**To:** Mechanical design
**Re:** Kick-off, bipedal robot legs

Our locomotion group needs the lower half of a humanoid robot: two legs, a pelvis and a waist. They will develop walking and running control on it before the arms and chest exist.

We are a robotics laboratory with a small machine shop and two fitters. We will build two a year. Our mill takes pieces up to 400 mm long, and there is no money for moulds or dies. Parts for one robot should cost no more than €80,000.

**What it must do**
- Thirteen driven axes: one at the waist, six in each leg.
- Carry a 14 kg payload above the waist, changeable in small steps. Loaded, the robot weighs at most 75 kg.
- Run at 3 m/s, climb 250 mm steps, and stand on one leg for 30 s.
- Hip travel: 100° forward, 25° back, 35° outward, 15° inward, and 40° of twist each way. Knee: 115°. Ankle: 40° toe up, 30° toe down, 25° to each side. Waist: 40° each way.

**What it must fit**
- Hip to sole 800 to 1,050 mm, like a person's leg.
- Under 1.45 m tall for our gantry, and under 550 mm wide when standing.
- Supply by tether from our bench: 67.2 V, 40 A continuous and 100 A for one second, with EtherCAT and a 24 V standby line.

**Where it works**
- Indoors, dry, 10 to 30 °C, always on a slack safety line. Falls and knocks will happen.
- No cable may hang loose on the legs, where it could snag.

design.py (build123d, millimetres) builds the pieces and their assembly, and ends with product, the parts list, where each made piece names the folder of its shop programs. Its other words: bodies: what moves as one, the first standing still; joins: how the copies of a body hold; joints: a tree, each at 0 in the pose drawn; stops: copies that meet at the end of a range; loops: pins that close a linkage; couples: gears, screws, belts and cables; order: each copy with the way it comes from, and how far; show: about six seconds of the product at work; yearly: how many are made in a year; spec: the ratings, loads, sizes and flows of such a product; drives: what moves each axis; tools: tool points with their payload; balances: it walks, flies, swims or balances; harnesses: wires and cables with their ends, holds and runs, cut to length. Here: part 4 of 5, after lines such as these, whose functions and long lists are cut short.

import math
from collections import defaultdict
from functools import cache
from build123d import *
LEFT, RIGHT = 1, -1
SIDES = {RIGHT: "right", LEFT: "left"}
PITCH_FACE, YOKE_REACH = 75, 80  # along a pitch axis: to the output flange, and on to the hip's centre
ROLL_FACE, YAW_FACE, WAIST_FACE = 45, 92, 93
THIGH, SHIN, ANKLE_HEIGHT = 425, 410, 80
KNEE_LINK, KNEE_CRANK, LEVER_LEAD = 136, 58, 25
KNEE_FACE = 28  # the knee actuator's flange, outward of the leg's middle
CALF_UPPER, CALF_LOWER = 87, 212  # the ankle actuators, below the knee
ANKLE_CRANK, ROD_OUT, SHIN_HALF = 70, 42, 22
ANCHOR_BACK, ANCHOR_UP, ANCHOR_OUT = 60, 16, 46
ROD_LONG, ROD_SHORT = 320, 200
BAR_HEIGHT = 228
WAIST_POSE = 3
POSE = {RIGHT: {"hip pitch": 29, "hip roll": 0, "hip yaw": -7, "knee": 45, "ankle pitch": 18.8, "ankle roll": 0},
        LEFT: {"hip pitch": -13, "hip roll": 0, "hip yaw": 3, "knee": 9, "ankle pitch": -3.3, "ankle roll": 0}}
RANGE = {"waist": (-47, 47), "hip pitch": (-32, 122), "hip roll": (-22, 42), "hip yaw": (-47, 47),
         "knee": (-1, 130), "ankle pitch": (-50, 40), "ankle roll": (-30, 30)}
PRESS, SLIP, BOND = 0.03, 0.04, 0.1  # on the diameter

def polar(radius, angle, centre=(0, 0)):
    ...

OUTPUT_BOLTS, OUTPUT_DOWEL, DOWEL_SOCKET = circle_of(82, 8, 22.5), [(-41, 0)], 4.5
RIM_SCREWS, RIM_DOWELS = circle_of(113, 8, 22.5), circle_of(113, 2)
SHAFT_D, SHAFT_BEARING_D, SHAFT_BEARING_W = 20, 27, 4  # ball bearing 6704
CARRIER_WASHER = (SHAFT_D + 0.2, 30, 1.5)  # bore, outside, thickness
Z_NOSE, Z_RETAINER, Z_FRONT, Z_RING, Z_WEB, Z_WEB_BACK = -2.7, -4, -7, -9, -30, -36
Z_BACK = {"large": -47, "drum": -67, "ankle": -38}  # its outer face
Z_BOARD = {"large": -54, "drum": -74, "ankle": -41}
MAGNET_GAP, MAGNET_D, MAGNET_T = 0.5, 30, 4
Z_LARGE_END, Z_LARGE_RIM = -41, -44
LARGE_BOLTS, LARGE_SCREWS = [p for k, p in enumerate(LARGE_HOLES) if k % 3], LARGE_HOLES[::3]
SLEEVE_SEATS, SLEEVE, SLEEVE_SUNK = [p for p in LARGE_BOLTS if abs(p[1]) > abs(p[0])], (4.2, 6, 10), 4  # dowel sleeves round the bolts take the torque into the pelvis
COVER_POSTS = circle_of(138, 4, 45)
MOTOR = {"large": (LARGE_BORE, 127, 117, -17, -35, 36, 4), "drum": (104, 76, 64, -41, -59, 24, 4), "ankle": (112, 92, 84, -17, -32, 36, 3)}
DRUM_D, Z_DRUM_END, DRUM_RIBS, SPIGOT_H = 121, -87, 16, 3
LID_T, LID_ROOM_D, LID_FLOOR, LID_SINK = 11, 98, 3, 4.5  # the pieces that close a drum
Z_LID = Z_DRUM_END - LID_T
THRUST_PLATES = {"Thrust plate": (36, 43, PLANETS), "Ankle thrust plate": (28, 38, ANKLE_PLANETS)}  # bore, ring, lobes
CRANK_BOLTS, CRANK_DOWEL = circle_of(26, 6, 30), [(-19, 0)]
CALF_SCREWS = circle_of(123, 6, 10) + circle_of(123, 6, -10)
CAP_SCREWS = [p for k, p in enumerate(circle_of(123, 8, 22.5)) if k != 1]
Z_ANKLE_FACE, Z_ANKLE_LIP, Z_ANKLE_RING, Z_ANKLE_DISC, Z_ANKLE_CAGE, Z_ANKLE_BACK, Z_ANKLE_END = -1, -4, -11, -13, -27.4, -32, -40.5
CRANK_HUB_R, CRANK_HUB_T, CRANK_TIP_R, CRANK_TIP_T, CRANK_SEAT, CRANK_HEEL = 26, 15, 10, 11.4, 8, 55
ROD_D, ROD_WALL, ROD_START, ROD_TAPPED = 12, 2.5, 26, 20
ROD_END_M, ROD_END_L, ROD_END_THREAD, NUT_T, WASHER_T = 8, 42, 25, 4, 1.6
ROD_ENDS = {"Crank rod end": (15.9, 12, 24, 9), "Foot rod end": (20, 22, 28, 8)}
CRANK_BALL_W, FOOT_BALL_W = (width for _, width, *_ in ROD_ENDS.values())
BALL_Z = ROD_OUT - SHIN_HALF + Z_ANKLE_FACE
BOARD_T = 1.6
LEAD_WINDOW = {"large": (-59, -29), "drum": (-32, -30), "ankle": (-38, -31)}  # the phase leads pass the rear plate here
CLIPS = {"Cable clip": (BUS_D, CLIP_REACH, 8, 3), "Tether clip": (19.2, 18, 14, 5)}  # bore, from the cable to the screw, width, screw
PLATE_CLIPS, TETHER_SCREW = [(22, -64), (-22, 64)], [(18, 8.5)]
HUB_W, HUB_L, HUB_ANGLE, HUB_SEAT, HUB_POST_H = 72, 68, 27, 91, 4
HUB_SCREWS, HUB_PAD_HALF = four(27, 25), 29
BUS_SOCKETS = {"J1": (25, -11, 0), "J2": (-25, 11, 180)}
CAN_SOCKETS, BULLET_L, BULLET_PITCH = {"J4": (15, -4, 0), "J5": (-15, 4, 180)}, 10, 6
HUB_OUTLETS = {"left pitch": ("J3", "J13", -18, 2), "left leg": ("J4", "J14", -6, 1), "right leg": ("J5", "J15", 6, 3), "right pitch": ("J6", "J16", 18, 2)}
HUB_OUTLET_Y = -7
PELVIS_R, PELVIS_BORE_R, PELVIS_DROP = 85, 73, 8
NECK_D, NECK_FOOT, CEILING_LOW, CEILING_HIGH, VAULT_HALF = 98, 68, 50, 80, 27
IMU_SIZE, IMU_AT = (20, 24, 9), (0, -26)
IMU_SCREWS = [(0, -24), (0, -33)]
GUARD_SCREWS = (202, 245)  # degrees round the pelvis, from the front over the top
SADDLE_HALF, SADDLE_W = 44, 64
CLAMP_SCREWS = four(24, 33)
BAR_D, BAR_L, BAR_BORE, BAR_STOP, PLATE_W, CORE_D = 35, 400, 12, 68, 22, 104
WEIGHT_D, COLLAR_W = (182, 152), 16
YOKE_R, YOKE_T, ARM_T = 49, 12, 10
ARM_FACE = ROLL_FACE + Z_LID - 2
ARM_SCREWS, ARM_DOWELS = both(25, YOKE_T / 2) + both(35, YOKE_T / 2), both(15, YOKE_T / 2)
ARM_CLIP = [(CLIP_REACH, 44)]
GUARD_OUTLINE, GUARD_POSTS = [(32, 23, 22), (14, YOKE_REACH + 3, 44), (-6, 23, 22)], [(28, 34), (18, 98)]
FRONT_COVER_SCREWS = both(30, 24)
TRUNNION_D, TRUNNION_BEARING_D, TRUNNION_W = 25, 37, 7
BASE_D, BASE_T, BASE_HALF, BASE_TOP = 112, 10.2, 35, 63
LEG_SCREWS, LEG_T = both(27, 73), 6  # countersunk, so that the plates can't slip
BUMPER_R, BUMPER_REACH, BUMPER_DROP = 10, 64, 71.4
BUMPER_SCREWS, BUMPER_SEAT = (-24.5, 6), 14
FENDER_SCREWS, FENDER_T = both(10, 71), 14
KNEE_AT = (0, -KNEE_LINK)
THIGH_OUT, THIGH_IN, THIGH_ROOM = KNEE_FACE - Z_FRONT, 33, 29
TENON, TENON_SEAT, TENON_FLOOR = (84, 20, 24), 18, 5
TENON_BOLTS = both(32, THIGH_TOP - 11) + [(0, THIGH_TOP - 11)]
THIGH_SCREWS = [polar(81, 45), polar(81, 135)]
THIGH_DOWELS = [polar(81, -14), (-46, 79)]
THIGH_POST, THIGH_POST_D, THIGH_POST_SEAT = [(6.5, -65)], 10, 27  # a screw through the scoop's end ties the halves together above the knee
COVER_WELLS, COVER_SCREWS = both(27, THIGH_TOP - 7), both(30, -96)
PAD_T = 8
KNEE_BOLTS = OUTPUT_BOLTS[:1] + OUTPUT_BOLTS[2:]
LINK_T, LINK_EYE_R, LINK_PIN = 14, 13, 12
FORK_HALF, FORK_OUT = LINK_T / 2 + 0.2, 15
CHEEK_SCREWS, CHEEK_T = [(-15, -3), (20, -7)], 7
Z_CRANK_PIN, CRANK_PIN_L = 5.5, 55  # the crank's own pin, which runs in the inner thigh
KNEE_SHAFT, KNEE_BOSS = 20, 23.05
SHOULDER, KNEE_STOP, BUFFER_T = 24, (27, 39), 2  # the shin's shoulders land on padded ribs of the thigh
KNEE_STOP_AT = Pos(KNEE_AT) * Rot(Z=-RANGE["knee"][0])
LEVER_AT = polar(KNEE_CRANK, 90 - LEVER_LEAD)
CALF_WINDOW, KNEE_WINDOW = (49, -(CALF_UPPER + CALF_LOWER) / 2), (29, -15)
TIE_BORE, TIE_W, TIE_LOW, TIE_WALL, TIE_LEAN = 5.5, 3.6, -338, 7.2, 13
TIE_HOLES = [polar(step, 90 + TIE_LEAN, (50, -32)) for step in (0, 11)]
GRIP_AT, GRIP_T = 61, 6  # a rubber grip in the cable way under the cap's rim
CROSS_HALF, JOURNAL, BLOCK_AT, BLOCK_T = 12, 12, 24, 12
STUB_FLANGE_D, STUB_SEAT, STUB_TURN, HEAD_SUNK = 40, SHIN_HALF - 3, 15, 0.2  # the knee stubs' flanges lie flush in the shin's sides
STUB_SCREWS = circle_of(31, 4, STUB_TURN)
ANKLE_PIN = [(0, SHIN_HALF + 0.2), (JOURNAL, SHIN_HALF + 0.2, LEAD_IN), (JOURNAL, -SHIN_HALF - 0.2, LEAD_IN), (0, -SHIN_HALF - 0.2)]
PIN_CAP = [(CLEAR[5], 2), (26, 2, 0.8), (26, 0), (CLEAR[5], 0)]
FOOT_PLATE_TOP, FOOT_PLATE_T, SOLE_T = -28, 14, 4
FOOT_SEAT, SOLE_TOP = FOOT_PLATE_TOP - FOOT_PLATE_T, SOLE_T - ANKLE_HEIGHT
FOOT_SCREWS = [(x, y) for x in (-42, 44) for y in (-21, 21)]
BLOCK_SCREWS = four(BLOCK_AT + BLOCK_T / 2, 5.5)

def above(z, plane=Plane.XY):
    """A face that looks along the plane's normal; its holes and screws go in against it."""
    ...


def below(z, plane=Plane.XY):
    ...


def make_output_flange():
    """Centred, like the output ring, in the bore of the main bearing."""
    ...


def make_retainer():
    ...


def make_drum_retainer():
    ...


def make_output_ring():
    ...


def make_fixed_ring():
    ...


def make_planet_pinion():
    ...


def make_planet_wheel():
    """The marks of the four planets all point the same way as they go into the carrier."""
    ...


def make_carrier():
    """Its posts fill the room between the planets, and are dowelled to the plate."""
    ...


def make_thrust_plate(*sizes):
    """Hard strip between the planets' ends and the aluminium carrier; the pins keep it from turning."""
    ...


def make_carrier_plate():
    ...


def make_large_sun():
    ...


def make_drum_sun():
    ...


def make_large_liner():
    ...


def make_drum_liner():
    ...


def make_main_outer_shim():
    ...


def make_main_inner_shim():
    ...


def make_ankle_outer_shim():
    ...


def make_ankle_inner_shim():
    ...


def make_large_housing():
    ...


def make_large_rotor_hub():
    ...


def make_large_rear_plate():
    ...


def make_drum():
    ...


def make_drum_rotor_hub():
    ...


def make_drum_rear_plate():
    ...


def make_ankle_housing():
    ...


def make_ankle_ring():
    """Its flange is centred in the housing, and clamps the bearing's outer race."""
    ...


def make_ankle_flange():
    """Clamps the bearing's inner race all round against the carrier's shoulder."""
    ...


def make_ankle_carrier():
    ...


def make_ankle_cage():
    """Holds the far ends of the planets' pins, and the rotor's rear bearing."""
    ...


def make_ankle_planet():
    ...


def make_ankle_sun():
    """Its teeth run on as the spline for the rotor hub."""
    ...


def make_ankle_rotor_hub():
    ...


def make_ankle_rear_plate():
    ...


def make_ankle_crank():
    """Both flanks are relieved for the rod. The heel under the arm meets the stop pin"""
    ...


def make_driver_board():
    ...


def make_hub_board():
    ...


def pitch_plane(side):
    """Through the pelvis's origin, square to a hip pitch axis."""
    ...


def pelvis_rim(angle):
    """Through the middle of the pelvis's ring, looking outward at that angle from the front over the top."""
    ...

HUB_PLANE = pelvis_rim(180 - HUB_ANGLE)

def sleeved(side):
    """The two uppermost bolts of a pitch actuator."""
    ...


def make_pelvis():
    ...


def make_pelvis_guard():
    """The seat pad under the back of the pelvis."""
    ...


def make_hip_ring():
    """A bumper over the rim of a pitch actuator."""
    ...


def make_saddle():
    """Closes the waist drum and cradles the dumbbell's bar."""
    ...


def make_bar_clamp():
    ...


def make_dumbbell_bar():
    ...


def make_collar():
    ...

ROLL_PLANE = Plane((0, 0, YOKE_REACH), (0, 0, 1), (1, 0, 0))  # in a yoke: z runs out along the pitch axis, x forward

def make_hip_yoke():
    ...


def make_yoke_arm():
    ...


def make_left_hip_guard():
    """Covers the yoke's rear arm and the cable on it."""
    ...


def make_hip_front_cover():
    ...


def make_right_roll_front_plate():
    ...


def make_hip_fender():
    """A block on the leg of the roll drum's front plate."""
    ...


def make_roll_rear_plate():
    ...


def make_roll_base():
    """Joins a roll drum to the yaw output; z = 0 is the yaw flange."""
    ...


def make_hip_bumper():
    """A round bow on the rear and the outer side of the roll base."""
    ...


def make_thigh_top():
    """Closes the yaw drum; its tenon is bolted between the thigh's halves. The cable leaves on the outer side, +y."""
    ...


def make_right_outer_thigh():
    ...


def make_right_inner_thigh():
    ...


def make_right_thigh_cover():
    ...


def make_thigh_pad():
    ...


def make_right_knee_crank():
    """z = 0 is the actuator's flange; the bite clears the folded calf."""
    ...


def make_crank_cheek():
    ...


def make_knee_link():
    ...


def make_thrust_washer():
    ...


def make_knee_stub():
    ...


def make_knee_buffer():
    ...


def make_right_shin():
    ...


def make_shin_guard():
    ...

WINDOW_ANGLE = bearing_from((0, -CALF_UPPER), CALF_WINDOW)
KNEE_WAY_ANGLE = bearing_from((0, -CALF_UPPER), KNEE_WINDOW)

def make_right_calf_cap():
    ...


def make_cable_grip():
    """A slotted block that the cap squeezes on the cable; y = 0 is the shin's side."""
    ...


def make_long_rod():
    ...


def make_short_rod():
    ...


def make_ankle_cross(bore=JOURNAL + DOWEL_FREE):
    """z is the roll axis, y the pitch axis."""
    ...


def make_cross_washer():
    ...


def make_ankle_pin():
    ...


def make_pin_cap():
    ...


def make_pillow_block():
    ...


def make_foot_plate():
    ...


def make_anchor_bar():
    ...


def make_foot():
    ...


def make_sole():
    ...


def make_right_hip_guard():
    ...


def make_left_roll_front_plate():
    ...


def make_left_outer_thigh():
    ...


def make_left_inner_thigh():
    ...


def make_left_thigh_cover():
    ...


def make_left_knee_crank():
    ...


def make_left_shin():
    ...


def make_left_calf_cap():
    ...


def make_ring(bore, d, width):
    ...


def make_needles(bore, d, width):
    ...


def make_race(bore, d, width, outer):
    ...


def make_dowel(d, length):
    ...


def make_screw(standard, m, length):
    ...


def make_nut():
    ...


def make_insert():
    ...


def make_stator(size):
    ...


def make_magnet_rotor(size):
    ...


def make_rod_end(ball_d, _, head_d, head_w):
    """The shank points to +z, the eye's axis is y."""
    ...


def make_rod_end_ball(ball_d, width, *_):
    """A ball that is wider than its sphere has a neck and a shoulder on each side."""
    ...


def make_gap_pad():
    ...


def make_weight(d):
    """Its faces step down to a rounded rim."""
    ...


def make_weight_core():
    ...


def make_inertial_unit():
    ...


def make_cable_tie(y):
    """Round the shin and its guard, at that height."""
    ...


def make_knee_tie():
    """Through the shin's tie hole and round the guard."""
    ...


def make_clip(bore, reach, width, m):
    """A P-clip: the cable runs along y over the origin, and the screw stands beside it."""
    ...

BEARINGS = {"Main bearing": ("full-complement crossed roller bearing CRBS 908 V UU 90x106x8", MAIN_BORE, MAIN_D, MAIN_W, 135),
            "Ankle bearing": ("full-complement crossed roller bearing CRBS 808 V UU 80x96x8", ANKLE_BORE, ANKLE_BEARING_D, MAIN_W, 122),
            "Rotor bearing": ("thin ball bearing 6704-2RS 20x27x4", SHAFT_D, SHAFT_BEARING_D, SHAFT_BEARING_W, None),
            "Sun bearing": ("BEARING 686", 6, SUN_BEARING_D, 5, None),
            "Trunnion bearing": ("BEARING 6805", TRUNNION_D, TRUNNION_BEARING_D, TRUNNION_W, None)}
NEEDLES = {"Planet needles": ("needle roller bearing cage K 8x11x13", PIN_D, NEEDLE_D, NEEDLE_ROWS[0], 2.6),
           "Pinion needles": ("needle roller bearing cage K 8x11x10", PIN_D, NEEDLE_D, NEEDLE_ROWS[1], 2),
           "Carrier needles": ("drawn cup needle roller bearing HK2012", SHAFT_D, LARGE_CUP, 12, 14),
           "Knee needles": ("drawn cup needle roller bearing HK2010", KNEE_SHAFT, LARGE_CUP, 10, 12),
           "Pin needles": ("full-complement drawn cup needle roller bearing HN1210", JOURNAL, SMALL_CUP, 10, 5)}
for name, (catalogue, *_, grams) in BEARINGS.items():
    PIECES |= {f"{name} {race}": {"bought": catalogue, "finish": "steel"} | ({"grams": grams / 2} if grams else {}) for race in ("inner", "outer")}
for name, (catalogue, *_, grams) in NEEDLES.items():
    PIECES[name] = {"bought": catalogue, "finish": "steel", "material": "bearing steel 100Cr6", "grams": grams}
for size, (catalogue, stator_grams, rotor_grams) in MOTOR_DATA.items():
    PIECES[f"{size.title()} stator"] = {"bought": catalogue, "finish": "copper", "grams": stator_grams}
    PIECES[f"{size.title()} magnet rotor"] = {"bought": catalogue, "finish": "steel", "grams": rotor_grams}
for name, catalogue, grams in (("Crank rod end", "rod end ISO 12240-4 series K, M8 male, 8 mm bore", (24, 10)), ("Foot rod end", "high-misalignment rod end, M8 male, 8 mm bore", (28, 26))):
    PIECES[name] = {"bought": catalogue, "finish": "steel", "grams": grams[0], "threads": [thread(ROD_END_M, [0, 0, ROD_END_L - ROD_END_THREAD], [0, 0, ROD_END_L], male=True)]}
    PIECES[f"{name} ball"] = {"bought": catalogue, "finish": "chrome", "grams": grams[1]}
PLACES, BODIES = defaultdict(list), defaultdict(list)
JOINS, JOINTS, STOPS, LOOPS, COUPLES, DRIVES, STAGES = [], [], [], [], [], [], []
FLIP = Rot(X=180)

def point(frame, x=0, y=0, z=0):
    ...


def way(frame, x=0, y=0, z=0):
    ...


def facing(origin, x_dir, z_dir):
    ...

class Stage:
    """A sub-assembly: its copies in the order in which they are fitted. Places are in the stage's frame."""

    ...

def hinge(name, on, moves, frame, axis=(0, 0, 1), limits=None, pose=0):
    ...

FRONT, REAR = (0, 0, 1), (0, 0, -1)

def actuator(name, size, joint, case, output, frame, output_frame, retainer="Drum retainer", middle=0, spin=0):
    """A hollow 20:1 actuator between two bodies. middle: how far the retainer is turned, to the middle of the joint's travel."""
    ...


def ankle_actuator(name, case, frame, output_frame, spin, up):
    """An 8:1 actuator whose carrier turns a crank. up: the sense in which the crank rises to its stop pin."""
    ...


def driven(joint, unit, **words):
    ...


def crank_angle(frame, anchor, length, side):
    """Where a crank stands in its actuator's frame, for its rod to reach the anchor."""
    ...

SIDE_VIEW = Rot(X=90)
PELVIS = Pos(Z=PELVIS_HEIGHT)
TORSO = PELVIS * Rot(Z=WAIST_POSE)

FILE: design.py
class Leg:
    """The frames of one leg (x forward, y to the left, z up), its joints, and its sub-assemblies."""

    def __init__(self, side):
        self.side, self.name, self.title, pose = side, SIDES[side], SIDES[side].title(), POSE[side]
        self.pitch = PELVIS * pitch_plane(side).location * Pos(Z=PITCH_FACE)
        self.yoke = self.pitch * Rot(Z=-side * pose["hip pitch"])
        self.hip = self.yoke * Pos(Z=YOKE_REACH) * pitch_plane(side).location.inverse() * Rot(X=side * pose["hip roll"])
        self.thigh = self.hip * Rot(Z=side * pose["hip yaw"])
        self.shin = self.thigh * Pos(Z=-THIGH) * Rot(Y=pose["knee"])
        self.cross = self.shin * Pos(Z=-SHIN) * Rot(Y=pose["ankle pitch"])
        self.foot = self.cross * Rot(X=side * pose["ankle roll"])
        self.body = {link: f"{self.name} {link}" for link in ("yoke", "hip", "thigh", "shin", "cross", "foot", "knee crank", "knee link")}
        self.joint, parent = {}, "pelvis"
        for axis, link, direction in (("hip pitch", "yoke", (0, 0, -side)), ("hip roll", "hip", (side, 0, 0)), ("hip yaw", "thigh", (0, 0, side)),
                                      ("knee", "shin", (0, 1, 0)), ("ankle pitch", "cross", (0, 1, 0)), ("ankle roll", "foot", (side, 0, 0))):
            self.joint[axis] = hinge(f"{self.name} {axis}", parent, self.body[link], getattr(self, link), direction, RANGE[axis], pose[axis])
            parent = self.body[link]
        self.unit, self.clips = {}, {}

    def outer(self, z):
        """A face of the side view, that far outward of the leg's middle."""
        return above(z) if self.side == RIGHT else below(-z)

    def inner(self, z):
        return below(-z) if self.side == RIGHT else above(z)

    def drive(self, axis, size, case, output, frame, output_frame, joint=None, **words):
        self.unit[axis] = actuator(f"{self.name} {axis}", size, joint or self.joint[axis], case, output, frame, output_frame, **words)
        driven(f"{self.name} {axis}", self.unit[axis])
        return self.unit[axis]

    def build_foot(self):
        body, stage = self.body["foot"], Stage(f"{self.name} foot set", self.foot)
        self.cross_copy = stage.put("Ankle cross", self.body["cross"], self.foot.inverse() * self.cross * Rot(Y=90))
        for end in (1, -1):
            block = Stage(f"{self.name} {'front' if end > 0 else 'rear'} block set", self.foot * facing((end * BLOCK_AT, 0, 0), (0, end, 0), (end, 0, 0)))
            block.put("Pin needles", body, Pos(Z=1), REAR, (block.put("Pillow block", body), "press"))
            stage.put("Cross washer", body, Pos(X=end * BLOCK_AT) * Rot(Y=-end * 90), (end, 0, 0))
            stage.take(block, (end, 0, 0))
        plate = stage.put("Foot plate", body, side=REAR)
        stage.screws("Cap", 5, 25, body, below(FOOT_SEAT)(BLOCK_SCREWS))
        stage.put("Anchor bar", body, Pos(-ANCHOR_BACK, 0, ANCHOR_UP) * SIDE_VIEW * FLIP, (0, 1, 0), (plate, "press"))
        shoe = Stage(f"{self.name} shoe", self.foot)
        shell = shoe.put("Foot", body)
        shoe.put("Threaded insert", body, above(FOOT_SEAT)(FOOT_SCREWS), join=(shell, "press"))  # knurled, and sunk in hot
        self.sole = shoe.put("Sole", body, side=REAR, join=(shell, "glue"))
        stage.take(shoe, REAR)
        stage.screws("Button", 5, 25, body, above(FOOT_PLATE_TOP)(FOOT_SCREWS))
        return stage

    def build_shin(self):
        side, body = self.side, self.body["shin"]
        stage = Stage(f"{self.name} shin set", self.shin * SIDE_VIEW)
        self.shin_copy = stage.put(f"{self.title} shin", body)
        for face in (above(CROSS_HALF), below(-CROSS_HALF)):
            stage.put("Pin needles", body, face([(0, -SHIN)]), way(face([(0, 0)])[0], z=1), (self.shin_copy, "press"))
        for face in (Location(), Rot(Z=2 * STUB_TURN) * FLIP):
            stage.put("Knee stub", body, face, way(face, z=1), (self.shin_copy, "press"))
            stage.screws("Flat", 3, 10, body, [face * p for p in above(SHIN_HALF - HEAD_SUNK)(STUB_SCREWS)])
        stage.take(self.build_foot(), (0, -1, 0))
        stage.put("Ankle pin", self.body["cross"], Pos(Y=-SHIN), join=(self.cross_copy, "glue"))  # it slides in, with retaining compound
        for end in above(ANKLE_PIN[0][1])([(0, -SHIN)]) + below(-ANKLE_PIN[0][1])([(0, -SHIN)]):
            stage.put("Pin cap", self.body["cross"], end, way(end, z=1))
            stage.screws("Button", 5, 8, self.body["cross"], [end * Pos(Z=PIN_CAP[0][1])])

        linkages = []
        for level, drop, toward, rod, length, axis, other in (("upper", CALF_UPPER, -side, "Long rod", ROD_LONG, "ankle pitch", "ankle roll"),
                                                              ("lower", CALF_LOWER, side, "Short rod", ROD_SHORT, "ankle roll", "ankle pitch")):
            name = f"{self.name} {level} ankle"
            stage.frame = self.shin * facing((0, toward * (SHIN_HALF - Z_ANKLE_FACE), -drop), (1, 0, 0), (0, toward, 0))
            anchor = self.foot * facing((-ANCHOR_BACK, toward * ANCHOR_OUT, ANCHOR_UP), (1, 0, 0), (0, toward, 0))
            crank = stage.frame * Rot(Z=crank_angle(stage.frame, anchor, length, -toward))
            self.unit[level] = ankle_actuator(name, body, stage.frame, crank, CALF_SPIN[side, level], -toward)
            driven(f"{self.name} {axis}", self.unit[level], **{"with": f"{self.name} {other}"})
            stage.take(self.unit[level])
            self.unit[level].fixed = stage.screws("Flat", 3, 10, body, above(Z_ANKLE_FACE)(CALF_SCREWS))[-1]
            linkages.append((name, rod, length, crank, anchor))
        stage.frame = self.shin * SIDE_VIEW
        for key, angle in (("knee way", KNEE_WAY_ANGLE), ("calf way", WINDOW_ANGLE)):
            along = (*polar(1, angle), 0)
            grip = facing((*polar(GRIP_AT, angle, (0, -CALF_UPPER)), -side * SHIN_HALF), Vector(0, 0, -side).cross(Vector(along)), along)
            self.clips[key] = {"by": stage.put("Cable grip", body, grip, (0, 0, -side), (self.shin_copy, "glue")), "at": point(stage.frame * grip), "along": way(stage.frame, *along)}
        for face in (Pos(Y=-CALF_UPPER), Pos(Y=-CALF_LOWER) * FLIP):
            stage.frame = self.shin * SIDE_VIEW * face * Pos(Z=-side * SHIN_HALF)
            stage.put(f"{self.title} calf cap", body, side=(0, 0, -side))
            stage.screws("Button", 3, 8, body, self.outer(2)(CAP_SCREWS))

        for name, rod, length, crank, anchor in linkages:
            ball = crank * Pos(ANKLE_CRANK, 0, BALL_Z)
            along = anchor.position - ball.position
            push = Stage(f"{name} rod set", facing(ball.position, Vector(way(ball, z=1)).cross(along), along))
            push.put(rod, f"{name} rod")
            for piece, end, holder, seat in (("Crank rod end", Location(), f"{name} crank", ball), ("Foot rod end", Pos(Z=length) * FLIP, self.body["foot"], anchor)):
                eye = Stage(f"{name} {piece.lower()} set", push.frame * end)
                eye.step([eye.place(piece, f"{name} rod"), eye.place(f"{piece} ball", holder, eye.frame.inverse() * seat)], FRONT)
                eye.put("Jam nut", f"{name} rod", Pos(Z=ROD_START - NUT_T))
                push.take(eye, way(end, z=-1))
            JOINTS.append({"name": f"{name} rod", "type": "ball", "on": f"{name} crank", "moves": f"{name} rod", "at": point(ball), "axis": way(push.frame, z=1)})
            LOOPS.append({"between": [f"{name} rod", self.body["foot"]], "type": "ball", "at": point(anchor), "axis": way(anchor, z=1)})
            push.frame = crank
            push.put("Washer", f"{name} crank", Pos(ANKLE_CRANK, 0, BALL_Z + CRANK_BALL_W / 2))
            push.put("Ankle crank", f"{name} crank", side=(-1, 0, 0))
            push.screws("Button", 8, 25, f"{name} crank", below(BALL_Z - CRANK_BALL_W / 2)([(ANKLE_CRANK, 0)]))
            stage.frame = crank
            stage.take(push)
            stage.screws("Cap", 5, 20, f"{name} crank", above(CRANK_SEAT)(CRANK_BOLTS))
            stage.frame = anchor
            stage.screws("Button", 8, 35, self.body["foot"], [Pos(Z=FOOT_BALL_W / 2)])

        stage.frame = self.shin * SIDE_VIEW
        link = Stage(f"{self.name} knee link set", stage.frame * Pos(LEVER_AT) * Rot(Z=90 + POSE[side]["knee"]))
        link.put("Pin needles", self.body["knee link"], above(-5)([(0, 0), (KNEE_LINK, 0)]), join=(link.put("Knee link", self.body["knee link"]), "press"))
        stage.take(link, (0, 1, 0))
        stage.dowels(LINK_PIN, 2 * FORK_OUT, body, above(-FORK_OUT)([LEVER_AT]), self.shin_copy)
        self.link = link.frame
        return stage

    def build_thigh(self):
        side, body, crank_body = self.side, self.body["thigh"], self.body["knee crank"]
        outward, inward = (0, 0, -side), (0, 0, side)
        outer, inner = self.outer, self.inner
        self.plate = self.thigh * Pos(Z=KNEE_LINK - THIGH) * SIDE_VIEW
        motor = self.plate * facing((0, 0, -side * KNEE_FACE), (side, 0, 0), inward)
        crank = motor * Rot(Z=90 - side * (LEVER_LEAD + POSE[side]["knee"]))
        stage = Stage(f"{self.name} leg", self.plate)
        self.outer_half = stage.put(f"{self.title} outer thigh", body)
        inner_set = Stage(f"{self.name} inner thigh set", self.plate)
        inner_half = inner_set.put(f"{self.title} inner thigh", body)
        stage.put("Knee needles", body, outer(KNEE_BOSS)([KNEE_AT]), outward, (self.outer_half, "press"))
        inner_set.put("Knee needles", body, inner(KNEE_BOSS)([KNEE_AT]), inward, (inner_half, "press"))
        inner_set.put("Pin needles", body, inner(KNEE_BOSS - 0.1)([(0, 0)]), inward, (inner_half, "press"))
        pad_at = KNEE_STOP_AT * Pos(Y=SHOULDER + BUFFER_T / 2)
        inner_set.put("Knee buffer", body, pad_at * Rot(X=side * 90), outward, (inner_half, "glue"))
        buffer = stage.put("Knee buffer", body, pad_at * Rot(X=-side * 90), inward, (self.outer_half, "glue"))
        STOPS.append({"joint": f"{self.name} knee", "at": self.joint["knee"]["range"][0], "between": [f"{self.title} shin-1", buffer]})
        stage.dowels(4, 10, body, inner(-6)(THIGH_DOWELS), self.outer_half)
        stage.take(self.drive("knee", "large", body, crank_body, motor, crank, hinge(crank_body, body, crank_body, motor), retainer="Retainer"), outward)
        stage.screws("Cap", 4, 40, body, outer(KNEE_FACE - Z_LARGE_END)(LARGE_BOLTS))

        stage.frame, far = crank, KNEE_FACE + FORK_HALF
        arm = stage.put(f"{self.title} knee crank", crank_body)
        stage.screws("Cap", 5, 20, crank_body, above(6)([(x, -side * y) for x, y in KNEE_BOLTS]))
        stage.dowels(LINK_PIN, 2 * FORK_OUT, crank_body, above(far + CHEEK_T - 2 * FORK_OUT)([(KNEE_CRANK, 0)]), arm)
        stage.dowels(LINK_PIN, CRANK_PIN_L, crank_body, above(Z_CRANK_PIN)([(0, 0)]), arm)
        stage.frame = self.plate
        stage.put("Thrust washer", body, outer(KNEE_BOSS - 1)([KNEE_AT]), inward)
        stage.take(self.build_shin(), inward, 250)
        hinge(self.body["knee link"], crank_body, self.body["knee link"], self.link * Pos(X=KNEE_LINK))
        LOOPS.append({"between": [self.body["knee link"], self.body["shin"]], "at": point(self.link), "axis": way(self.link, z=1)})
        stage.frame = crank
        stage.put("Crank cheek", crank_body, Pos(Z=far + CHEEK_T / 2) * (FLIP if side == LEFT else Location()))
        stage.screws("Cap", 6, 16, crank_body, above(far + CHEEK_T)([(x, -side * y) for x, y in CHEEK_SCREWS]))

        yaw_out = self.hip * Pos(Z=-YAW_FACE)
        yaw = self.drive("hip yaw", "drum", body, self.body["hip"], self.thigh * Pos(Z=-YAW_FACE) * Rot(Z=90 - side * 90), yaw_out)
        yaw.lid = yaw.put("Thigh top", body, side=REAR)
        yaw.screws("Cap", 4, 16, body, below(Z_LID + LID_SINK)(RIM_SCREWS))
        stage.frame = self.plate
        stage.take(yaw, (0, 1, 0))
        stage.put("Thrust washer", body, inner(KNEE_BOSS - 1)([KNEE_AT]), inward)
        stage.take(inner_set, inward)
        stage.screws("Cap", 8, 40, body, inner(TENON_SEAT)(TENON_BOLTS))
        stage.screws("Cap", 5, 50, body, inner(THIGH_POST_SEAT)(THIGH_POST))
        self.thigh_closed = stage.screws("Cap", 4, 16, body, inner(8)(THIGH_SCREWS))[-1]

        hip, stage.frame = self.body["hip"], yaw_out
        self.base = stage.put("Roll base", hip)
        stage.screws("Cap", 5, 20, hip, above(5)(OUTPUT_BOLTS))
        stage.frame = self.hip * facing((ROLL_FACE, 0, 0), (0, -1, 0), (1, 0, 0))
        roll = self.drive("hip roll", "drum", hip, self.body["yoke"], stage.frame, self.yoke * ROLL_PLANE.location * Pos(Z=ROLL_FACE), retainer=f"{self.title} roll front plate")
        stage.take(roll, (0, -1, 0))
        roll.fixed = stage.screws("Flat", 6, 16, hip, above(Z_FRONT + LEG_T)(LEG_SCREWS))[-1]
        roll.lid = stage.put("Roll rear plate", hip, side=REAR)
        stage.screws("Cap", 4, 16, hip, below(Z_LID + LID_SINK)(RIM_SCREWS))
        stage.screws("Flat", 6, 16, hip, below(Z_DRUM_END - LEG_T)(LEG_SCREWS))
        return stage

    def hang_on(self, robot):
        body, robot.frame = self.body["yoke"], self.pitch
        robot.put("Dowel sleeve", "pelvis", below(Z_LARGE_END + SLEEVE_SUNK)(sleeved(self.side)), join=("Pelvis-1", "press"))
        middle = -self.side * sum(RANGE["hip pitch"]) / 2
        robot.take(self.drive("hip pitch", "large", "pelvis", body, self.pitch, self.yoke, retainer="Retainer", middle=middle, spin=PITCH_SPIN[self.side]))
        robot.screws("Cap", 4, 50, "pelvis", above(Z_FRONT)(sleeved(self.side)))
        robot.screws("Cap", 4, 45, "pelvis", above(Z_FRONT)([p for p in LARGE_BOLTS if p not in sleeved(self.side)]))
        robot.put("Hip ring", "pelvis")
        robot.screws("Cap", 3, 8, "pelvis", above(Z_FRONT + 3)(LARGE_SCREWS))
        robot.frame = self.yoke
        self.yoke_copy = robot.put("Hip yoke", body)
        robot.screws("Cap", 5, 20, body, above(6)(OUTPUT_BOLTS))
        robot.dowels(4, 10, body, below(ARM_FACE + 6, Plane.YZ)(ARM_DOWELS), self.yoke_copy)
        robot.take(self.build_thigh(), path=[way(self.yoke, x=-5), way(self.yoke, z=300)])
        robot.screws("Cap", 5, 20, body, above(ROLL_FACE + 6, ROLL_PLANE)(OUTPUT_BOLTS))
        rear = Stage(f"{self.name} yoke arm set", self.yoke)
        arm = rear.put("Yoke arm", body)
        rear.bearing("Trunnion bearing", self.body["hip"], body, ROLL_PLANE.location * Pos(Z=ARM_FACE - TRUNNION_W), (1, 0, 0), self.unit["hip roll"].lid, arm)
        robot.take(rear, (-1, 0, 0))
        robot.screws("Cap", 5, 16, body, below(ARM_FACE - ARM_T + 5, Plane.YZ)(ARM_SCREWS))

    def dress(self, robot):
        side, yoke, hip, thigh, shin = self.side, *(self.body[link] for link in ("yoke", "hip", "thigh", "shin"))
        robot.frame = self.yoke
        self.clips["yoke"] = robot.clip("Cable clip", yoke, *below(ARM_FACE - ARM_T, Plane.YZ)(ARM_CLIP), 8)
        robot.put(f"{self.title} hip guard", yoke, side=(-1, 0, 0))
        robot.screws("Cap", 3, 8, yoke, below(ARM_FACE - ARM_T - 3, Plane.YZ)([(side * y, z) for y, z in GUARD_POSTS]))
        robot.put("Hip front cover", yoke, side=(1, 0, 0))
        robot.screws("Cap", 3, 8, yoke, above(ROLL_FACE + YOKE_T + 3, Plane.YZ)(FRONT_COVER_SCREWS))
        robot.frame = self.hip * Pos(Z=-BUMPER_DROP) * Rot(X=90 - side * 90)
        robot.put("Hip bumper", hip, side=(0, 1, 0))
        robot.screws("Cap", 4, 20, hip, below(-BASE_HALF - BUMPER_SEAT, Plane.XZ)([(x, 0) for x in BUMPER_SCREWS]))
        robot.frame = self.unit["hip roll"].frame * Pos(Z=Z_FRONT + LEG_T)
        robot.put("Hip fender", hip, travel=40)
        robot.screws("Cap", 3, 8, hip, above(3)(FENDER_SCREWS))
        robot.frame = self.unit["knee"].frame
        for key, screw, turn in zip(("knee out", "knee in"), below(Z_BACK["large"])(PLATE_CLIPS), (0, 180)):
            self.clips[key] = robot.clip("Cable clip", thigh, screw * Rot(Z=turn), 5)
        robot.frame = self.plate
        robot.put(f"{self.title} thigh cover", thigh, side=(0, 0, -side))
        robot.screws("Cap", 3, 8, thigh, self.outer(THIGH_OUT + 3)(COVER_WELLS + COVER_SCREWS) + self.outer(KNEE_FACE - Z_BACK["large"] + 4)(COVER_POSTS))
        robot.put("Thigh pad", thigh, Pos(Z=side * (THIGH_IN + PAD_T / 2)), (0, 0, side), (f"{self.title} inner thigh-1", "glue"), travel=40)
        robot.frame = self.shin * SIDE_VIEW
        guard = robot.put("Shin guard", shin, side=(1, 0, 0))
        for tie, at in (("Shin tie", Pos(Y=TIE_LOW)), *(("Knee tie", Pos(hole) * Rot(Z=TIE_LEAN)) for hole in TIE_HOLES)):
            JOINS.append([robot.put(tie, shin, at * SIDE_VIEW, join=(guard, "tie"), in_place="tied"), self.shin_copy, "tie"])


def build_torso():
    frame = TORSO * Pos(Z=WAIST_FACE) * FLIP
    joint = hinge("waist", "pelvis", "torso", TORSO, limits=RANGE["waist"], pose=WAIST_POSE)
    unit = actuator("waist", "drum", joint, "torso", "pelvis", frame, PELVIS * Pos(Z=WAIST_FACE) * FLIP)
    driven("waist", unit)
    return unit


def fit_dumbbell(robot):
    robot.frame = WAIST.frame
    robot.put("Saddle", "torso", side=REAR)
    robot.screws("Cap", 4, 16, "torso", below(Z_LID + LID_SINK)(RIM_SCREWS))
    robot.frame = TORSO * Pos(Z=BAR_HEIGHT)
    robot.put("Dumbbell bar", "torso", SIDE_VIEW)
    robot.put("Bar clamp", "torso", join=("Dumbbell bar-1", "clamp"))
    robot.screws("Cap", 5, 20, "torso", above(9)(CLAMP_SCREWS))
    for side in SIDES:
        robot.frame = TORSO * facing((0, side * BAR_STOP, BAR_HEIGHT), (0, 0, 1), (0, side, 0))
        for z, piece in ((-COLLAR_W, "Collar"), (0, "Large weight"), (PLATE_W, "Small weight"), (2 * PLATE_W, "Collar")):
            if piece == "Collar":
                robot.put(piece, "torso", Pos(Z=z), travel=200)
                robot.screws("Set", 6, 10, "torso", above(BAR_D / 2 + 10, Plane.YZ)([(0, z + COLLAR_W / 2)]))
            else:
                robot.step([robot.place(piece + part, "torso", Pos(Z=z)) for part in ("", " centre")], FRONT, 200)


# How each driver is turned in its actuator, so that its plugs face their cables
PITCH_SPIN = {RIGHT: 0, LEFT: 180}
CALF_SPIN = {(RIGHT, "upper"): -30, (RIGHT, "lower"): 120, (LEFT, "upper"): 160, (LEFT, "lower"): 10}

ROBOT = Stage("robot", PELVIS)
ROBOT.put("Pelvis", "pelvis")
ROBOT.put("Inertial unit", "pelvis", Pos(Z=CEILING_HIGH), (0, -1, 0))
ROBOT.screws("Cap", 3, 8, "pelvis", above(WAIST_FACE - 9)(IMU_SCREWS))
WAIST = build_torso()
ROBOT.take(WAIST)
ROBOT.screws("Cap", 5, 30, "pelvis", below(CEILING_HIGH)([p for p in OUTPUT_BOLTS if abs(p[0]) < VAULT_HALF]))
ROBOT.screws("Cap", 5, 60, "pelvis", below(CEILING_LOW)([p for p in OUTPUT_BOLTS if abs(p[0]) > VAULT_HALF]))
LEGS = [Leg(side) for side in SIDES]
for leg in LEGS:
    leg.hang_on(ROBOT)
ROBOT.frame = HUB = PELVIS * HUB_PLANE.location * Pos(Z=HUB_SEAT)
ROBOT.put("Hub board", "pelvis")
ROBOT.screws("Cap", 3, 6, "pelvis", above(BOARD_T)(HUB_SCREWS))
ROBOT.frame = PELVIS
ROBOT.put("Pelvis guard", "pelvis", side=(-0.7, 0, -0.7))
for angle in GUARD_SCREWS:
    ROBOT.screws("Cap", 4, 16, "pelvis", above(PELVIS_R + 4, pelvis_rim(angle))([(0, 0)]))

for leg in LEGS:
    leg.dress(ROBOT)
fit_dumbbell(ROBOT)
ROBOT.frame = TORSO * Pos(Z=BAR_HEIGHT)
TETHER_CLIP = ROBOT.clip("Tether clip", "torso", below(-SADDLE_W / 2, Plane.YZ)(TETHER_SCREW)[0] * Rot(Z=30), 10)


# ================================================================ wiring
# Rails: VBUS, 67.2 V, 40 A without end and 100 A for a second, comes through the tether from a 16S battery off the robot, behind a 20 A fuse in each feed, the precharge
#   and the contactor that the stop button opens. A brake chopper (72 V) stands there too, on the robot's side of the contactor.
#   The hub shares VBUS out through four slow 20 A fuses: each leg from its hip roll down, the right hip pitch, and the left hip pitch with the waist.
#   The controller holds each branch to 20 A on average and 50 A for a second: one large actuator takes 16 A at rated torque and full speed, and 47 A at its peak.
#   Each driver makes 12 V (0.5 A) for its gates, and switches that down to 3.3 V (0.15 A); the hub makes 3.3 V (1 A) for itself and the inertial unit.
#   AUX, 24 V and 0.4 A, bypasses the contactor and feeds only the logic, so that the encoders count on through a stop.
# Motors: each stator's three leads (12 A rms, 50 A peak) and its thermistor are soldered to the driver behind it. That driver reads the rotor's magnet with a chip on its underside.
# Bus: power, AUX and a twisted CAN pair run from driver to driver in a braid. Their bullets and signal plugs pass the hollow shafts. The last driver of each line has its end switch closed.
# Only the rotors have encoders. After a cold start the robot hangs in its gantry, and each axis finds its zero by running gently against its stop.
# Sensors: the inertial unit reaches the hub's UART by its own lead. There are no brakes and no fans.
HARNESSES = []
BUS_AMPS, POWER_WIRES, SIGNAL_CORES = 20, [("GND", "black"), ("VBUS", "red")], [("CANH", "yellow"), ("CANL", "green"), ("AUX", "orange")]
CUT_LENGTH = {"driver tails": [12.2, 26], "hub tails": [17, 33], "right pitch": [145], "left pitch": [130], "yoke": [228, 130], "hip": [270], "thigh": [112, 43],
              "right knee": [43, 195, 29], "left knee": [43, 195, 47], "right calf": [51, 105], "left calf": [31, 105], "waist": [250],
              "large": [55], "drum": [28], "ankle": [30], "inertial lead": [140], "tether tails": [53, 53, 73], "tether": [280, 455]}


def through(frame, *points):
    return [point(frame, *p) for p in points]


def driver_end(unit, k, after=None):
    """The power and signal sockets of a driver's side k, and the place where their tails leave the braid."""
    refs = list(BUS_SOCKETS)[k], list(CAN_SOCKETS)[k]
    x, _, turn = BUS_SOCKETS[refs[0]]
    frame = unit.board * Rot(Z=turn)
    return {"board": unit.driver, "refs": refs, "bullets": {"out": way(frame, y=1), "row": way(frame, x=1)},
            "fork": {"at": point(frame, abs(x) - 1.5, 25, 5.4), "along": way(frame, -0.2, 1)}, "tails": CUT_LENGTH["driver tails"], "after": after, "nets": {}}


def hub_end(branch):
    *refs, x, line = HUB_OUTLETS[branch]
    nets = {"VBUS": f"VBUS{list(HUB_OUTLETS).index(branch) + 1}>VBUS", "CANH": f"CANH{line}>CANH", "CANL": f"CANL{line}>CANL"}
    return {"board": "Hub board-1", "refs": refs, "bullets": {"out": way(HUB, z=-1), "row": way(HUB, y=-1)},
            "fork": {"at": point(HUB, x, HUB_OUTLET_Y + 2, -38), "along": way(HUB, z=-1)}, "tails": CUT_LENGTH["hub tails"], "after": None, "nets": nets}


def bus(name, lengths, after, start, route, end):
    """One hop of the bus, laid after a copy. The route is a list of points and clips."""
    lengths, ends, holds, runs = iter(CUT_LENGTH[lengths]), {}, {}, []
    for key, side in (("from", start), ("to", end)):
        holds[f"{key} fork"] = side["fork"]
        for kind, ref, tail in zip(("power", "signals"), side["refs"], side["tails"]):
            ends[f"{key} {kind}"] = {"board": side["board"], "ref": ref, "keyed": "like nets on like sockets"} | ({"after": side["after"]} if side["after"] else {})
            runs.append([f"{key} {kind}", tail, f"{key} fork"])
        ends[f"{key} power"] |= {"by": "bullet", "pitch": BULLET_PITCH, "amps": 40, "mm2": 3.5, **side["bullets"]}  # 3.5 mm, gold, with solder cups
    via = ["from fork", next(lengths)]
    for item in route:
        if isinstance(item, dict):
            holds[item["by"]] = item
        via += [item["by"], next(lengths)] if isinstance(item, dict) else [item]
    wires = [[start["nets"].get(net, net), f"from power.{pin}", f"to power.{pin}", f"AWG12 PTFE flex {colour}", BUS_AMPS] for pin, (net, colour) in enumerate(POWER_WIRES, 1)]
    cores = [[start["nets"].get(net, net), str(pin), str(pin), colour, 0.15] for pin, (net, colour) in enumerate(SIGNAL_CORES, 1)]
    HARNESSES.append({"name": name, "after": after, "ends": ends, "holds": holds, "runs": [*runs, {"via": via + ["to fork"], "cover": "braid"}], "wires": wires,
                      "cables": [{"kind": "3x0.08 robot cable, a twisted pair and one core", "d": 1.9, "from": "from signals", "to": "to signals", "cores": cores}]})


def into_shaft(unit):
    """From a driver's first side round into its hollow shaft, and out of the flange."""
    return through(unit.board, (17, 35, 7), (7, 35, 10), (1, 24, 13), (0, 9, 14), (0, 0, 1)) + through(unit.frame, (0, 0, -25), (0, 0, 0))


def motor_leads(unit):
    (x, y), coils = LEAD_WINDOW[unit.size], Z_BOARD[unit.size] - MOTOR[unit.size][4] + MOTOR[unit.size][6]
    bow, lean = {"large": ([(x + 3, -y, -3), (x + 20, -y, 4)], 0), "drum": ([(x, -y, 0)], 0), "ankle": ([(x + 10, -y - 3, 4)], 0.8)}[unit.size]
    ends = {"coils": {"on": unit.stator, "by": "lead", "at": point(unit.board, x - 2 * lean, -y, coils), "out": way(unit.board, lean, 0, 1), "row": way(unit.board, y=1), "pitch": 1.8},
            "pads": {"board": unit.driver, "ref": "J3", "out": way(unit.board, x=-1)}}
    leads = [(phase, "AWG16 silicone black", 12) for phase in "UVW"] + [(net, "AWG28 PTFE white", 0.01) for net in ("TMOTOR", "GND")]
    HARNESSES.append({"name": f"{unit.name} motor", "after": unit.last, "ends": ends, "runs": [{"via": ["coils", CUT_LENGTH[unit.size][0], *through(unit.board, *bow), "pads"], "dressed": True}],
                      "wires": [[net, f"coils.{pin}", f"pads.{pin}", wire, amps] for pin, (net, wire, amps) in enumerate(leads, 1)]})


def wire_leg(leg):
    """Each hop is plugged first at the driver that is shut in first; its other end is threaded on as the leg goes together."""
    pitch, roll, yaw, knee, upper, lower = (leg.unit[key] for key in ("hip pitch", "hip roll", "hip yaw", "knee", "upper", "lower"))

    def shin(*points):
        return through(leg.shin * SIDE_VIEW, *[(x, y, -leg.side * out) for x, y, out in points])

    k, loop = {LEFT: (0, [(-42, 14, -6), (-52, 8, -26), (-50, 4, -48), (-36, 4, -52)]), RIGHT: (1, [(-30, -12, 10), (-4, -12, 16), (10, -16, 34), (-4, -24, 47), (-19, -28, 38)])}[leg.side]
    bus(f"{leg.name} pitch bus", f"{leg.name} pitch", pitch.last, hub_end(f"{leg.name} pitch"), through(PELVIS, *loop), driver_end(pitch, k))
    bus(f"{leg.name} yoke bus", "yoke", roll.fixed, hub_end(f"{leg.name} leg"),
        [*through(PELVIS, (-20, 4 * leg.side, -1)), *through(pitch.board, (0, 0, 4)), *through(pitch.frame, (0, 0, -25), (0, 0, 0)),
         *through(leg.yoke, (-12, 0, 13), (-32, 0, 10), (-56, 0, 11), (-67, 0, 22)), leg.clips["yoke"], *through(leg.yoke, (-76, 0, 62), (-76, 0, 75), (-62, 0, 80)),
         *through(roll.board, (0, 3, 19), (1, 22, 11), (7, 35, 9), (17, 35, 7))], driver_end(roll, 0))
    bus(f"{leg.name} hip bus", "hip", yaw.last, driver_end(roll, 1, roll.fixed),
        [*through(roll.board, (-14, -35, 10), (-4, -41, 15), (0, -52, 18), (0, -65, 16), (0, -72, 4), (0, -72, -15)), *into_shaft(yaw)[::-1]], driver_end(yaw, 0))
    bus(f"{leg.name} thigh bus", "thigh", yaw.last, driver_end(yaw, 1),
        [*through(yaw.board, (-16, -36, 7), (-5, -39, 13), (0, -39, 24)), *through(knee.board, (0, -90, -31), (-3, -90, -14), (-10, -81, -4)), leg.clips["knee in"],
         *through(knee.board, (-18, -46, 3))], driver_end(knee, 1, leg.thigh_closed))
    bus(f"{leg.name} knee bus", f"{leg.name} knee", upper.fixed, driver_end(knee, 0, leg.thigh_closed),
        [*through(knee.board, (18, 46, 3)), leg.clips["knee out"], *through(knee.board, (10, 88, -6), (3, 112, -18), (0, 131, -31)),
         *shin((0, 0, 30), (1, -1, 6), (14, -9, -3.5), (27, -16, 5), (27, -21, 17)), leg.clips["knee way"]], driver_end(upper, 0))
    bus(f"{leg.name} calf bus", f"{leg.name} calf", lower.fixed, driver_end(upper, 1),
        [leg.clips["calf way"], *shin((CALF_WINDOW[0] + 4, CALF_WINDOW[1], 0), *[(*polar(r, -WINDOW_ANGLE, (0, -CALF_LOWER)), -22) for r in (70, 54)])], driver_end(lower, 0))
    for unit in leg.unit.values():
        motor_leads(unit)


for leg in LEGS:
    wire_leg(leg)
motor_leads(WAIST)
bus("waist bus", "waist", WAIST.last, driver_end(LEGS[1].unit["hip pitch"], 1), through(PELVIS, (16, 22, 42), (0, 0, 72)) + into_shaft(WAIST)[::-1], driver_end(WAIST, 0))
HARNESSES.append({
    "name": "inertial lead", "after": "Inertial unit-1",
    "ends": {"unit": {"on": "Inertial unit-1", "by": "lead", "at": point(PELVIS, -5, IMU_AT[1] + 8, CEILING_HIGH - IMU_SIZE[2]), "out": [0, 0, -1], "row": [0, 1, 0], "pitch": 1.25},
             "hub": {"board": "Hub board-1", "ref": "J7"}},
    "runs": [{"via": ["unit", CUT_LENGTH["inertial lead"][0], *through(PELVIS, (0, -14, 60), (-8, 2, 56), (-10, 20, 54), (-22, 18, 42), (-42, 14, 34)), "hub"], "cover": "twisted"}],
    "wires": [[net, f"unit.{pin}", f"hub.{pin}", f"AWG26 PTFE {colour}", 0.1] for pin, (net, colour) in enumerate([("+3V3", "red"), ("GND", "black"), ("IMU_TX", "white"), ("IMU_RX", "blue")], 1)]})
TETHER_CORES = [("TXP", "yellow", 0.02), ("TXN", "orange", 0.02), ("RXP", "white", 0.02), ("RXN", "blue", 0.02), ("STANDBY", "red", 0.4), ("GND", "black", 0.4)]
HARNESSES.append({
    "name": "tether",
    "ends": {"feed 1": {"board": "Hub board-1", "ref": "J1", "keyed": "like nets on both plugs"}, "feed 2": {"board": "Hub board-1", "ref": "J2", "keyed": "like nets on both plugs"},
             "data": {"board": "Hub board-1", "ref": "J8"},
             "bench": {"by": "open", "body": "torso", "at": point(TORSO, -420, 30, 270), "out": way(TORSO, 1, 0, -0.3)}},
    "holds": {"fork": {"at": point(PELVIS, -140, 0, 84), "along": [-0.6, 0, 0.8]}, "clip": TETHER_CLIP},
    "runs": [*([end, length, "fork"] for end, length in zip(("feed 1", "feed 2", "data"), CUT_LENGTH["tether tails"])),
             {"via": ["fork", CUT_LENGTH["tether"][0], *through(PELVIS, (-157, -6, 130), (-130, -28, 182), (-78, -34, 205)), "clip"], "cover": "white conduit 14"},
             {"via": ["clip", CUT_LENGTH["tether"][1], *through(TORSO, (-50, 22, 278), (-85, 30, 292), (-140, 30, 272), (-270, 25, 245)), "bench"], "cover": "conduit 14"}],
    "wires": [[net, f"feed {k}.{pin}", f"bench.{2 * k + pin - 2}", f"AWG12 silicone {colour}", BUS_AMPS] for k in (1, 2) for pin, (net, colour) in enumerate(POWER_WIRES, 1)],
    "cables": [{"kind": "3x2x0.14 screened twisted pair robot cable", "d": 4.8, "from": "data", "to": "bench",
                "cores": [[net, str(pin), str(pin + 4), colour, amps] for pin, (net, colour, amps) in enumerate(TETHER_CORES, 1)]}]})


def copies(name, piece):
    return [place * piece for place in PLACES[name]]


if __name__ == "__main__":
    assembly = Compound(children=[
        *copies("Pelvis", make_pelvis()),  # Pelvis
        *copies("Large housing", make_large_housing()),  # Large housing
        *copies("Drum", make_drum()),  # Drum
        *copies("Retainer", make_retainer()),  # Retainer
        *copies("Drum retainer", make_drum_retainer()),  # Drum retainer
        *copies("Output flange", make_output_flange()),  # Output flange
        *copies("Hip yoke", make_hip_yoke()),  # Hip yoke
        *copies("Yoke arm", make_yoke_arm()),  # Yoke arm
        *copies("Right roll front plate", make_right_roll_front_plate()),  # Right roll front plate
        *copies("Left roll front plate", make_left_roll_front_plate()),  # Left roll front plate
        *copies("Roll rear plate", make_roll_rear_plate()),  # Roll rear plate
        *copies("Roll base", make_roll_base()),  # Roll base
        *copies("Thigh top", make_thigh_top()),  # Thigh top
        *copies("Right outer thigh", make_right_outer_thigh()),  # Right outer thigh
        *copies("Left outer thigh", make_left_outer_thigh()),  # Left outer thigh
        *copies("Right inner thigh", make_right_inner_thigh()),  # Right inner thigh
        *copies("Left inner thigh", make_left_inner_thigh()),  # Left inner thigh
        *copies("Right knee crank", make_right_knee_crank()),  # Right knee crank
        *copies("Left knee crank", make_left_knee_crank()),  # Left knee crank
        *copies("Crank cheek", make_crank_cheek()),  # Crank cheek
        *copies("Knee link", make_knee_link()),  # Knee link
        *copies("Right shin", make_right_shin()),  # Right shin
        *copies("Left shin", make_left_shin()),  # Left shin
        *copies("Ankle housing", make_ankle_housing()),  # Ankle housing
        *copies("Ankle flange", make_ankle_flange()),  # Ankle flange
        *copies("Ankle crank", make_ankle_crank()),  # Ankle crank
        *copies("Pillow block", make_pillow_block()),  # Pillow block
        *copies("Foot plate", make_foot_plate()),  # Foot plate
        *copies("Carrier", make_carrier()),  # Carrier
        *copies("Carrier plate", make_carrier_plate()),  # Carrier plate
        *copies("Thrust plate", make_thrust_plate(*THRUST_PLATES["Thrust plate"])),  # Thrust plate
        *copies("Ankle thrust plate", make_thrust_plate(*THRUST_PLATES["Ankle thrust plate"])),  # Ankle thrust plate
        *copies("Large rotor hub", make_large_rotor_hub()),  # Large rotor hub
        *copies("Large rear plate", make_large_rear_plate()),  # Large rear plate
        *copies("Drum rotor hub", make_drum_rotor_hub()),  # Drum rotor hub
        *copies("Drum rear plate", make_drum_rear_plate()),  # Drum rear plate
        *copies("Ankle carrier", make_ankle_carrier()),  # Ankle carrier
        *copies("Ankle cage", make_ankle_cage()),  # Ankle cage
        *copies("Ankle rotor hub", make_ankle_rotor_hub()),  # Ankle rotor hub
        *copies("Ankle rear plate", make_ankle_rear_plate()),  # Ankle rear plate
        *copies("Large liner", make_large_liner()),  # Large liner
        *copies("Drum liner", make_drum_liner()),  # Drum liner
        *copies("Saddle", make_saddle()),  # Saddle
        *copies("Bar clamp", make_bar_clamp()),  # Bar clamp
        *copies("Pin cap", make_pin_cap()),  # Pin cap
        *copies("Large sun", make_large_sun()),  # Large sun
        *copies("Drum sun", make_drum_sun()),  # Drum sun
        *copies("Planet pinion", make_planet_pinion()),  # Planet pinion
        *copies("Planet wheel", make_planet_wheel()),  # Planet wheel
        *copies("Ankle sun", make_ankle_sun()),  # Ankle sun
        *copies("Ankle planet", make_ankle_planet()),  # Ankle planet
        *copies("Fixed ring", make_fixed_ring()),  # Fixed ring
        *copies("Output ring", make_output_ring()),  # Output ring
        *copies("Ankle ring", make_ankle_ring()),  # Ankle ring
        *copies("Knee stub", make_knee_stub()),  # Knee stub
        *copies("Ankle cross", make_ankle_cross()),  # Ankle cross
        *copies("Ankle pin", make_ankle_pin()),  # Ankle pin
        *copies("Anchor bar", make_anchor_bar()),  # Anchor bar
        *copies("Long rod", make_long_rod()),  # Long rod
        *copies("Short rod", make_short_rod()),  # Short rod
        *copies("Main outer shim", make_main_outer_shim()),  # Main outer shim
        *copies("Main inner shim", make_main_inner_shim()),  # Main inner shim
        *copies("Ankle outer shim", make_ankle_outer_shim()),  # Ankle outer shim
        *copies("Ankle inner shim", make_ankle_inner_shim()),  # Ankle inner shim
        *copies("Cross washer", make_cross_washer()),  # Cross washer
        *copies("Thrust washer", make_thrust_washer()),  # Thrust washer
        *copies("Dumbbell bar", make_dumbbell_bar()),  # Dumbbell bar
        *copies("Collar", make_collar()),  # Collar
        *copies("Pelvis guard", make_pelvis_guard()),  # Pelvis guard
        *copies("Hip ring", make_hip_ring()),  # Hip ring
        *copies("Right hip guard", make_right_hip_guard()),  # Right hip guard
        *copies("Left hip guard", make_left_hip_guard()),  # Left hip guard
        *copies("Hip front cover", make_hip_front_cover()),  # Hip front cover
        *copies("Hip bumper", make_hip_bumper()),  # Hip bumper
        *copies("Right thigh cover", make_right_thigh_cover()),  # Right thigh cover
        *copies("Left thigh cover", make_left_thigh_cover()),  # Left thigh cover
        *copies("Right calf cap", make_right_calf_cap()),  # Right calf cap
        *copies("Left calf cap", make_left_calf_cap()),  # Left calf cap
        *copies("Hip fender", make_hip_fender()),  # Hip fender
        *copies("Foot", make_foot()),  # Foot
        *copies("Shin guard", make_shin_guard()),  # Shin guard
        *copies("Thigh pad", make_thigh_pad()),  # Thigh pad
        *copies("Sole", make_sole()),  # Sole
        *copies("Knee buffer", make_knee_buffer()),  # Knee buffer
        *copies("Cable grip", make_cable_grip()),  # Cable grip
        *copies("Driver board", make_driver_board()),  # Driver board
        *copies("Hub board", make_hub_board()),  # Hub board
        *copies("Main bearing inner", make_race(*BEARINGS["Main bearing"][1:4], outer=False)),  # Main bearing inner
        *copies("Main bearing outer", make_race(*BEARINGS["Main bearing"][1:4], outer=True)),  # Main bearing outer
        *copies("Ankle bearing inner", make_race(*BEARINGS["Ankle bearing"][1:4], outer=False)),  # Ankle bearing inner
        *copies("Ankle bearing outer", make_race(*BEARINGS["Ankle bearing"][1:4], outer=True)),  # Ankle bearing outer
        *copies("Rotor bearing inner", make_race(*BEARINGS["Rotor bearing"][1:4], outer=False)),  # Rotor bearing inner
        *copies("Rotor bearing outer", make_race(*BEARINGS["Rotor bearing"][1:4], outer=True)),  # Rotor bearing outer
        *copies("Sun bearing inner", make_race(*BEARINGS["Sun bearing"][1:4], outer=False)),  # Sun bearing inner
        *copies("Sun bearing outer", make_race(*BEARINGS["Sun bearing"][1:4], outer=True)),  # Sun bearing outer
        *copies("Trunnion bearing inner", make_race(*BEARINGS["Trunnion bearing"][1:4], outer=False)),  # Trunnion bearing inner
        *copies("Trunnion bearing outer", make_race(*BEARINGS["Trunnion bearing"][1:4], outer=True)),  # Trunnion bearing outer
        *copies("Planet needles", make_needles(*NEEDLES["Planet needles"][1:4])),  # Planet needles
        *copies("Pinion needles", make_needles(*NEEDLES["Pinion needles"][1:4])),  # Pinion needles
        *copies("Carrier needles", make_needles(*NEEDLES["Carrier needles"][1:4])),  # Carrier needles
        *copies("Knee needles", make_needles(*NEEDLES["Knee needles"][1:4])),  # Knee needles
        *copies("Pin needles", make_needles(*NEEDLES["Pin needles"][1:4])),  # Pin needles
        *copies("Large stator", make_stator("large")),  # Large stator
        *copies("Large magnet rotor", make_magnet_rotor("large")),  # Large magnet rotor
        *copies("Drum stator", make_stator("drum")),  # Drum stator
        *copies("Drum magnet rotor", make_magnet_rotor("drum")),  # Drum magnet rotor
        *copies("Ankle stator", make_stator("ankle")),  # Ankle stator
        *copies("Ankle magnet rotor", make_magnet_rotor("ankle")),  # Ankle magnet rotor
        *copies("Crank rod end", make_rod_end(*ROD_ENDS["Crank rod end"])),  # Crank rod end
        *copies("Crank rod end ball", make_rod_end_ball(*ROD_ENDS["Crank rod end"])),  # Crank rod end ball
        *copies("Foot rod end", make_rod_end(*ROD_ENDS["Foot rod end"])),  # Foot rod end
        *copies("Foot rod end ball", make_rod_end_ball(*ROD_ENDS["Foot rod end"])),  # Foot rod end ball
        *copies("Encoder ring", make_ring(SHAFT_D + SLIP, MAGNET_D, MAGNET_T)),  # Encoder ring
        *copies("Carrier washer", make_ring(*CARRIER_WASHER)),  # Carrier washer
        *copies("Dowel sleeve", make_ring(*SLEEVE)),  # Dowel sleeve
        *copies("Gap pad", make_gap_pad()),  # Gap pad
        *copies("Jam nut", make_nut()),  # Jam nut
        *copies("Washer", make_ring(8.4, 16, WASHER_T)),  # Washer
        *copies("Threaded insert", make_insert()),  # Threaded insert
        *copies("Large weight", make_weight(WEIGHT_D[0])),  # Large weight
        *copies("Large weight centre", make_weight_core()),  # Large weight centre
        *copies("Small weight", make_weight(WEIGHT_D[1])),  # Small weight
        *copies("Small weight centre", make_weight_core()),  # Small weight centre
        *copies("Inertial unit", make_inertial_unit()),  # Inertial unit
        *copies("Shin tie", make_cable_tie(TIE_LOW)),  # Shin tie
        *copies("Knee tie", make_knee_tie()),  # Knee tie
        *copies("Cable clip", make_clip(*CLIPS["Cable clip"])),  # Cable clip
        *copies("Tether clip", make_clip(*CLIPS["Tether clip"])),  # Tether clip
        *copies("Cap screw M3x8", make_screw("ISO4762", 3, 8)),  # Cap screw M3x8
        *copies("Dowel 6x12", make_dowel(6, 12)),  # Dowel 6x12
        *copies("Dowel 8x32", make_dowel(8, 32)),  # Dowel 8x32
        *copies("Dowel 3x10", make_dowel(3, 10)),  # Dowel 3x10
        *copies("Flat screw M3x10", make_screw("ISO10642", 3, 10)),  # Flat screw M3x10
        *copies("Dowel 4x8", make_dowel(4, 8)),  # Dowel 4x8
        *copies("Dowel 4x18", make_dowel(4, 18)),  # Dowel 4x18
        *copies("Cap screw M3x10", make_screw("ISO4762", 3, 10)),  # Cap screw M3x10
        *copies("Set screw M4x6", make_screw("ISO4026", 4, 6)),  # Set screw M4x6
        *copies("Button screw M3x6", make_screw("ISO7380", 3, 6)),  # Button screw M3x6
        *copies("Cap screw M5x30", make_screw("ISO4762", 5, 30)),  # Cap screw M5x30
        *copies("Cap screw M5x60", make_screw("ISO4762", 5, 60)),  # Cap screw M5x60
        *copies("Flat screw M3x8", make_screw("ISO10642", 3, 8)),  # Flat screw M3x8
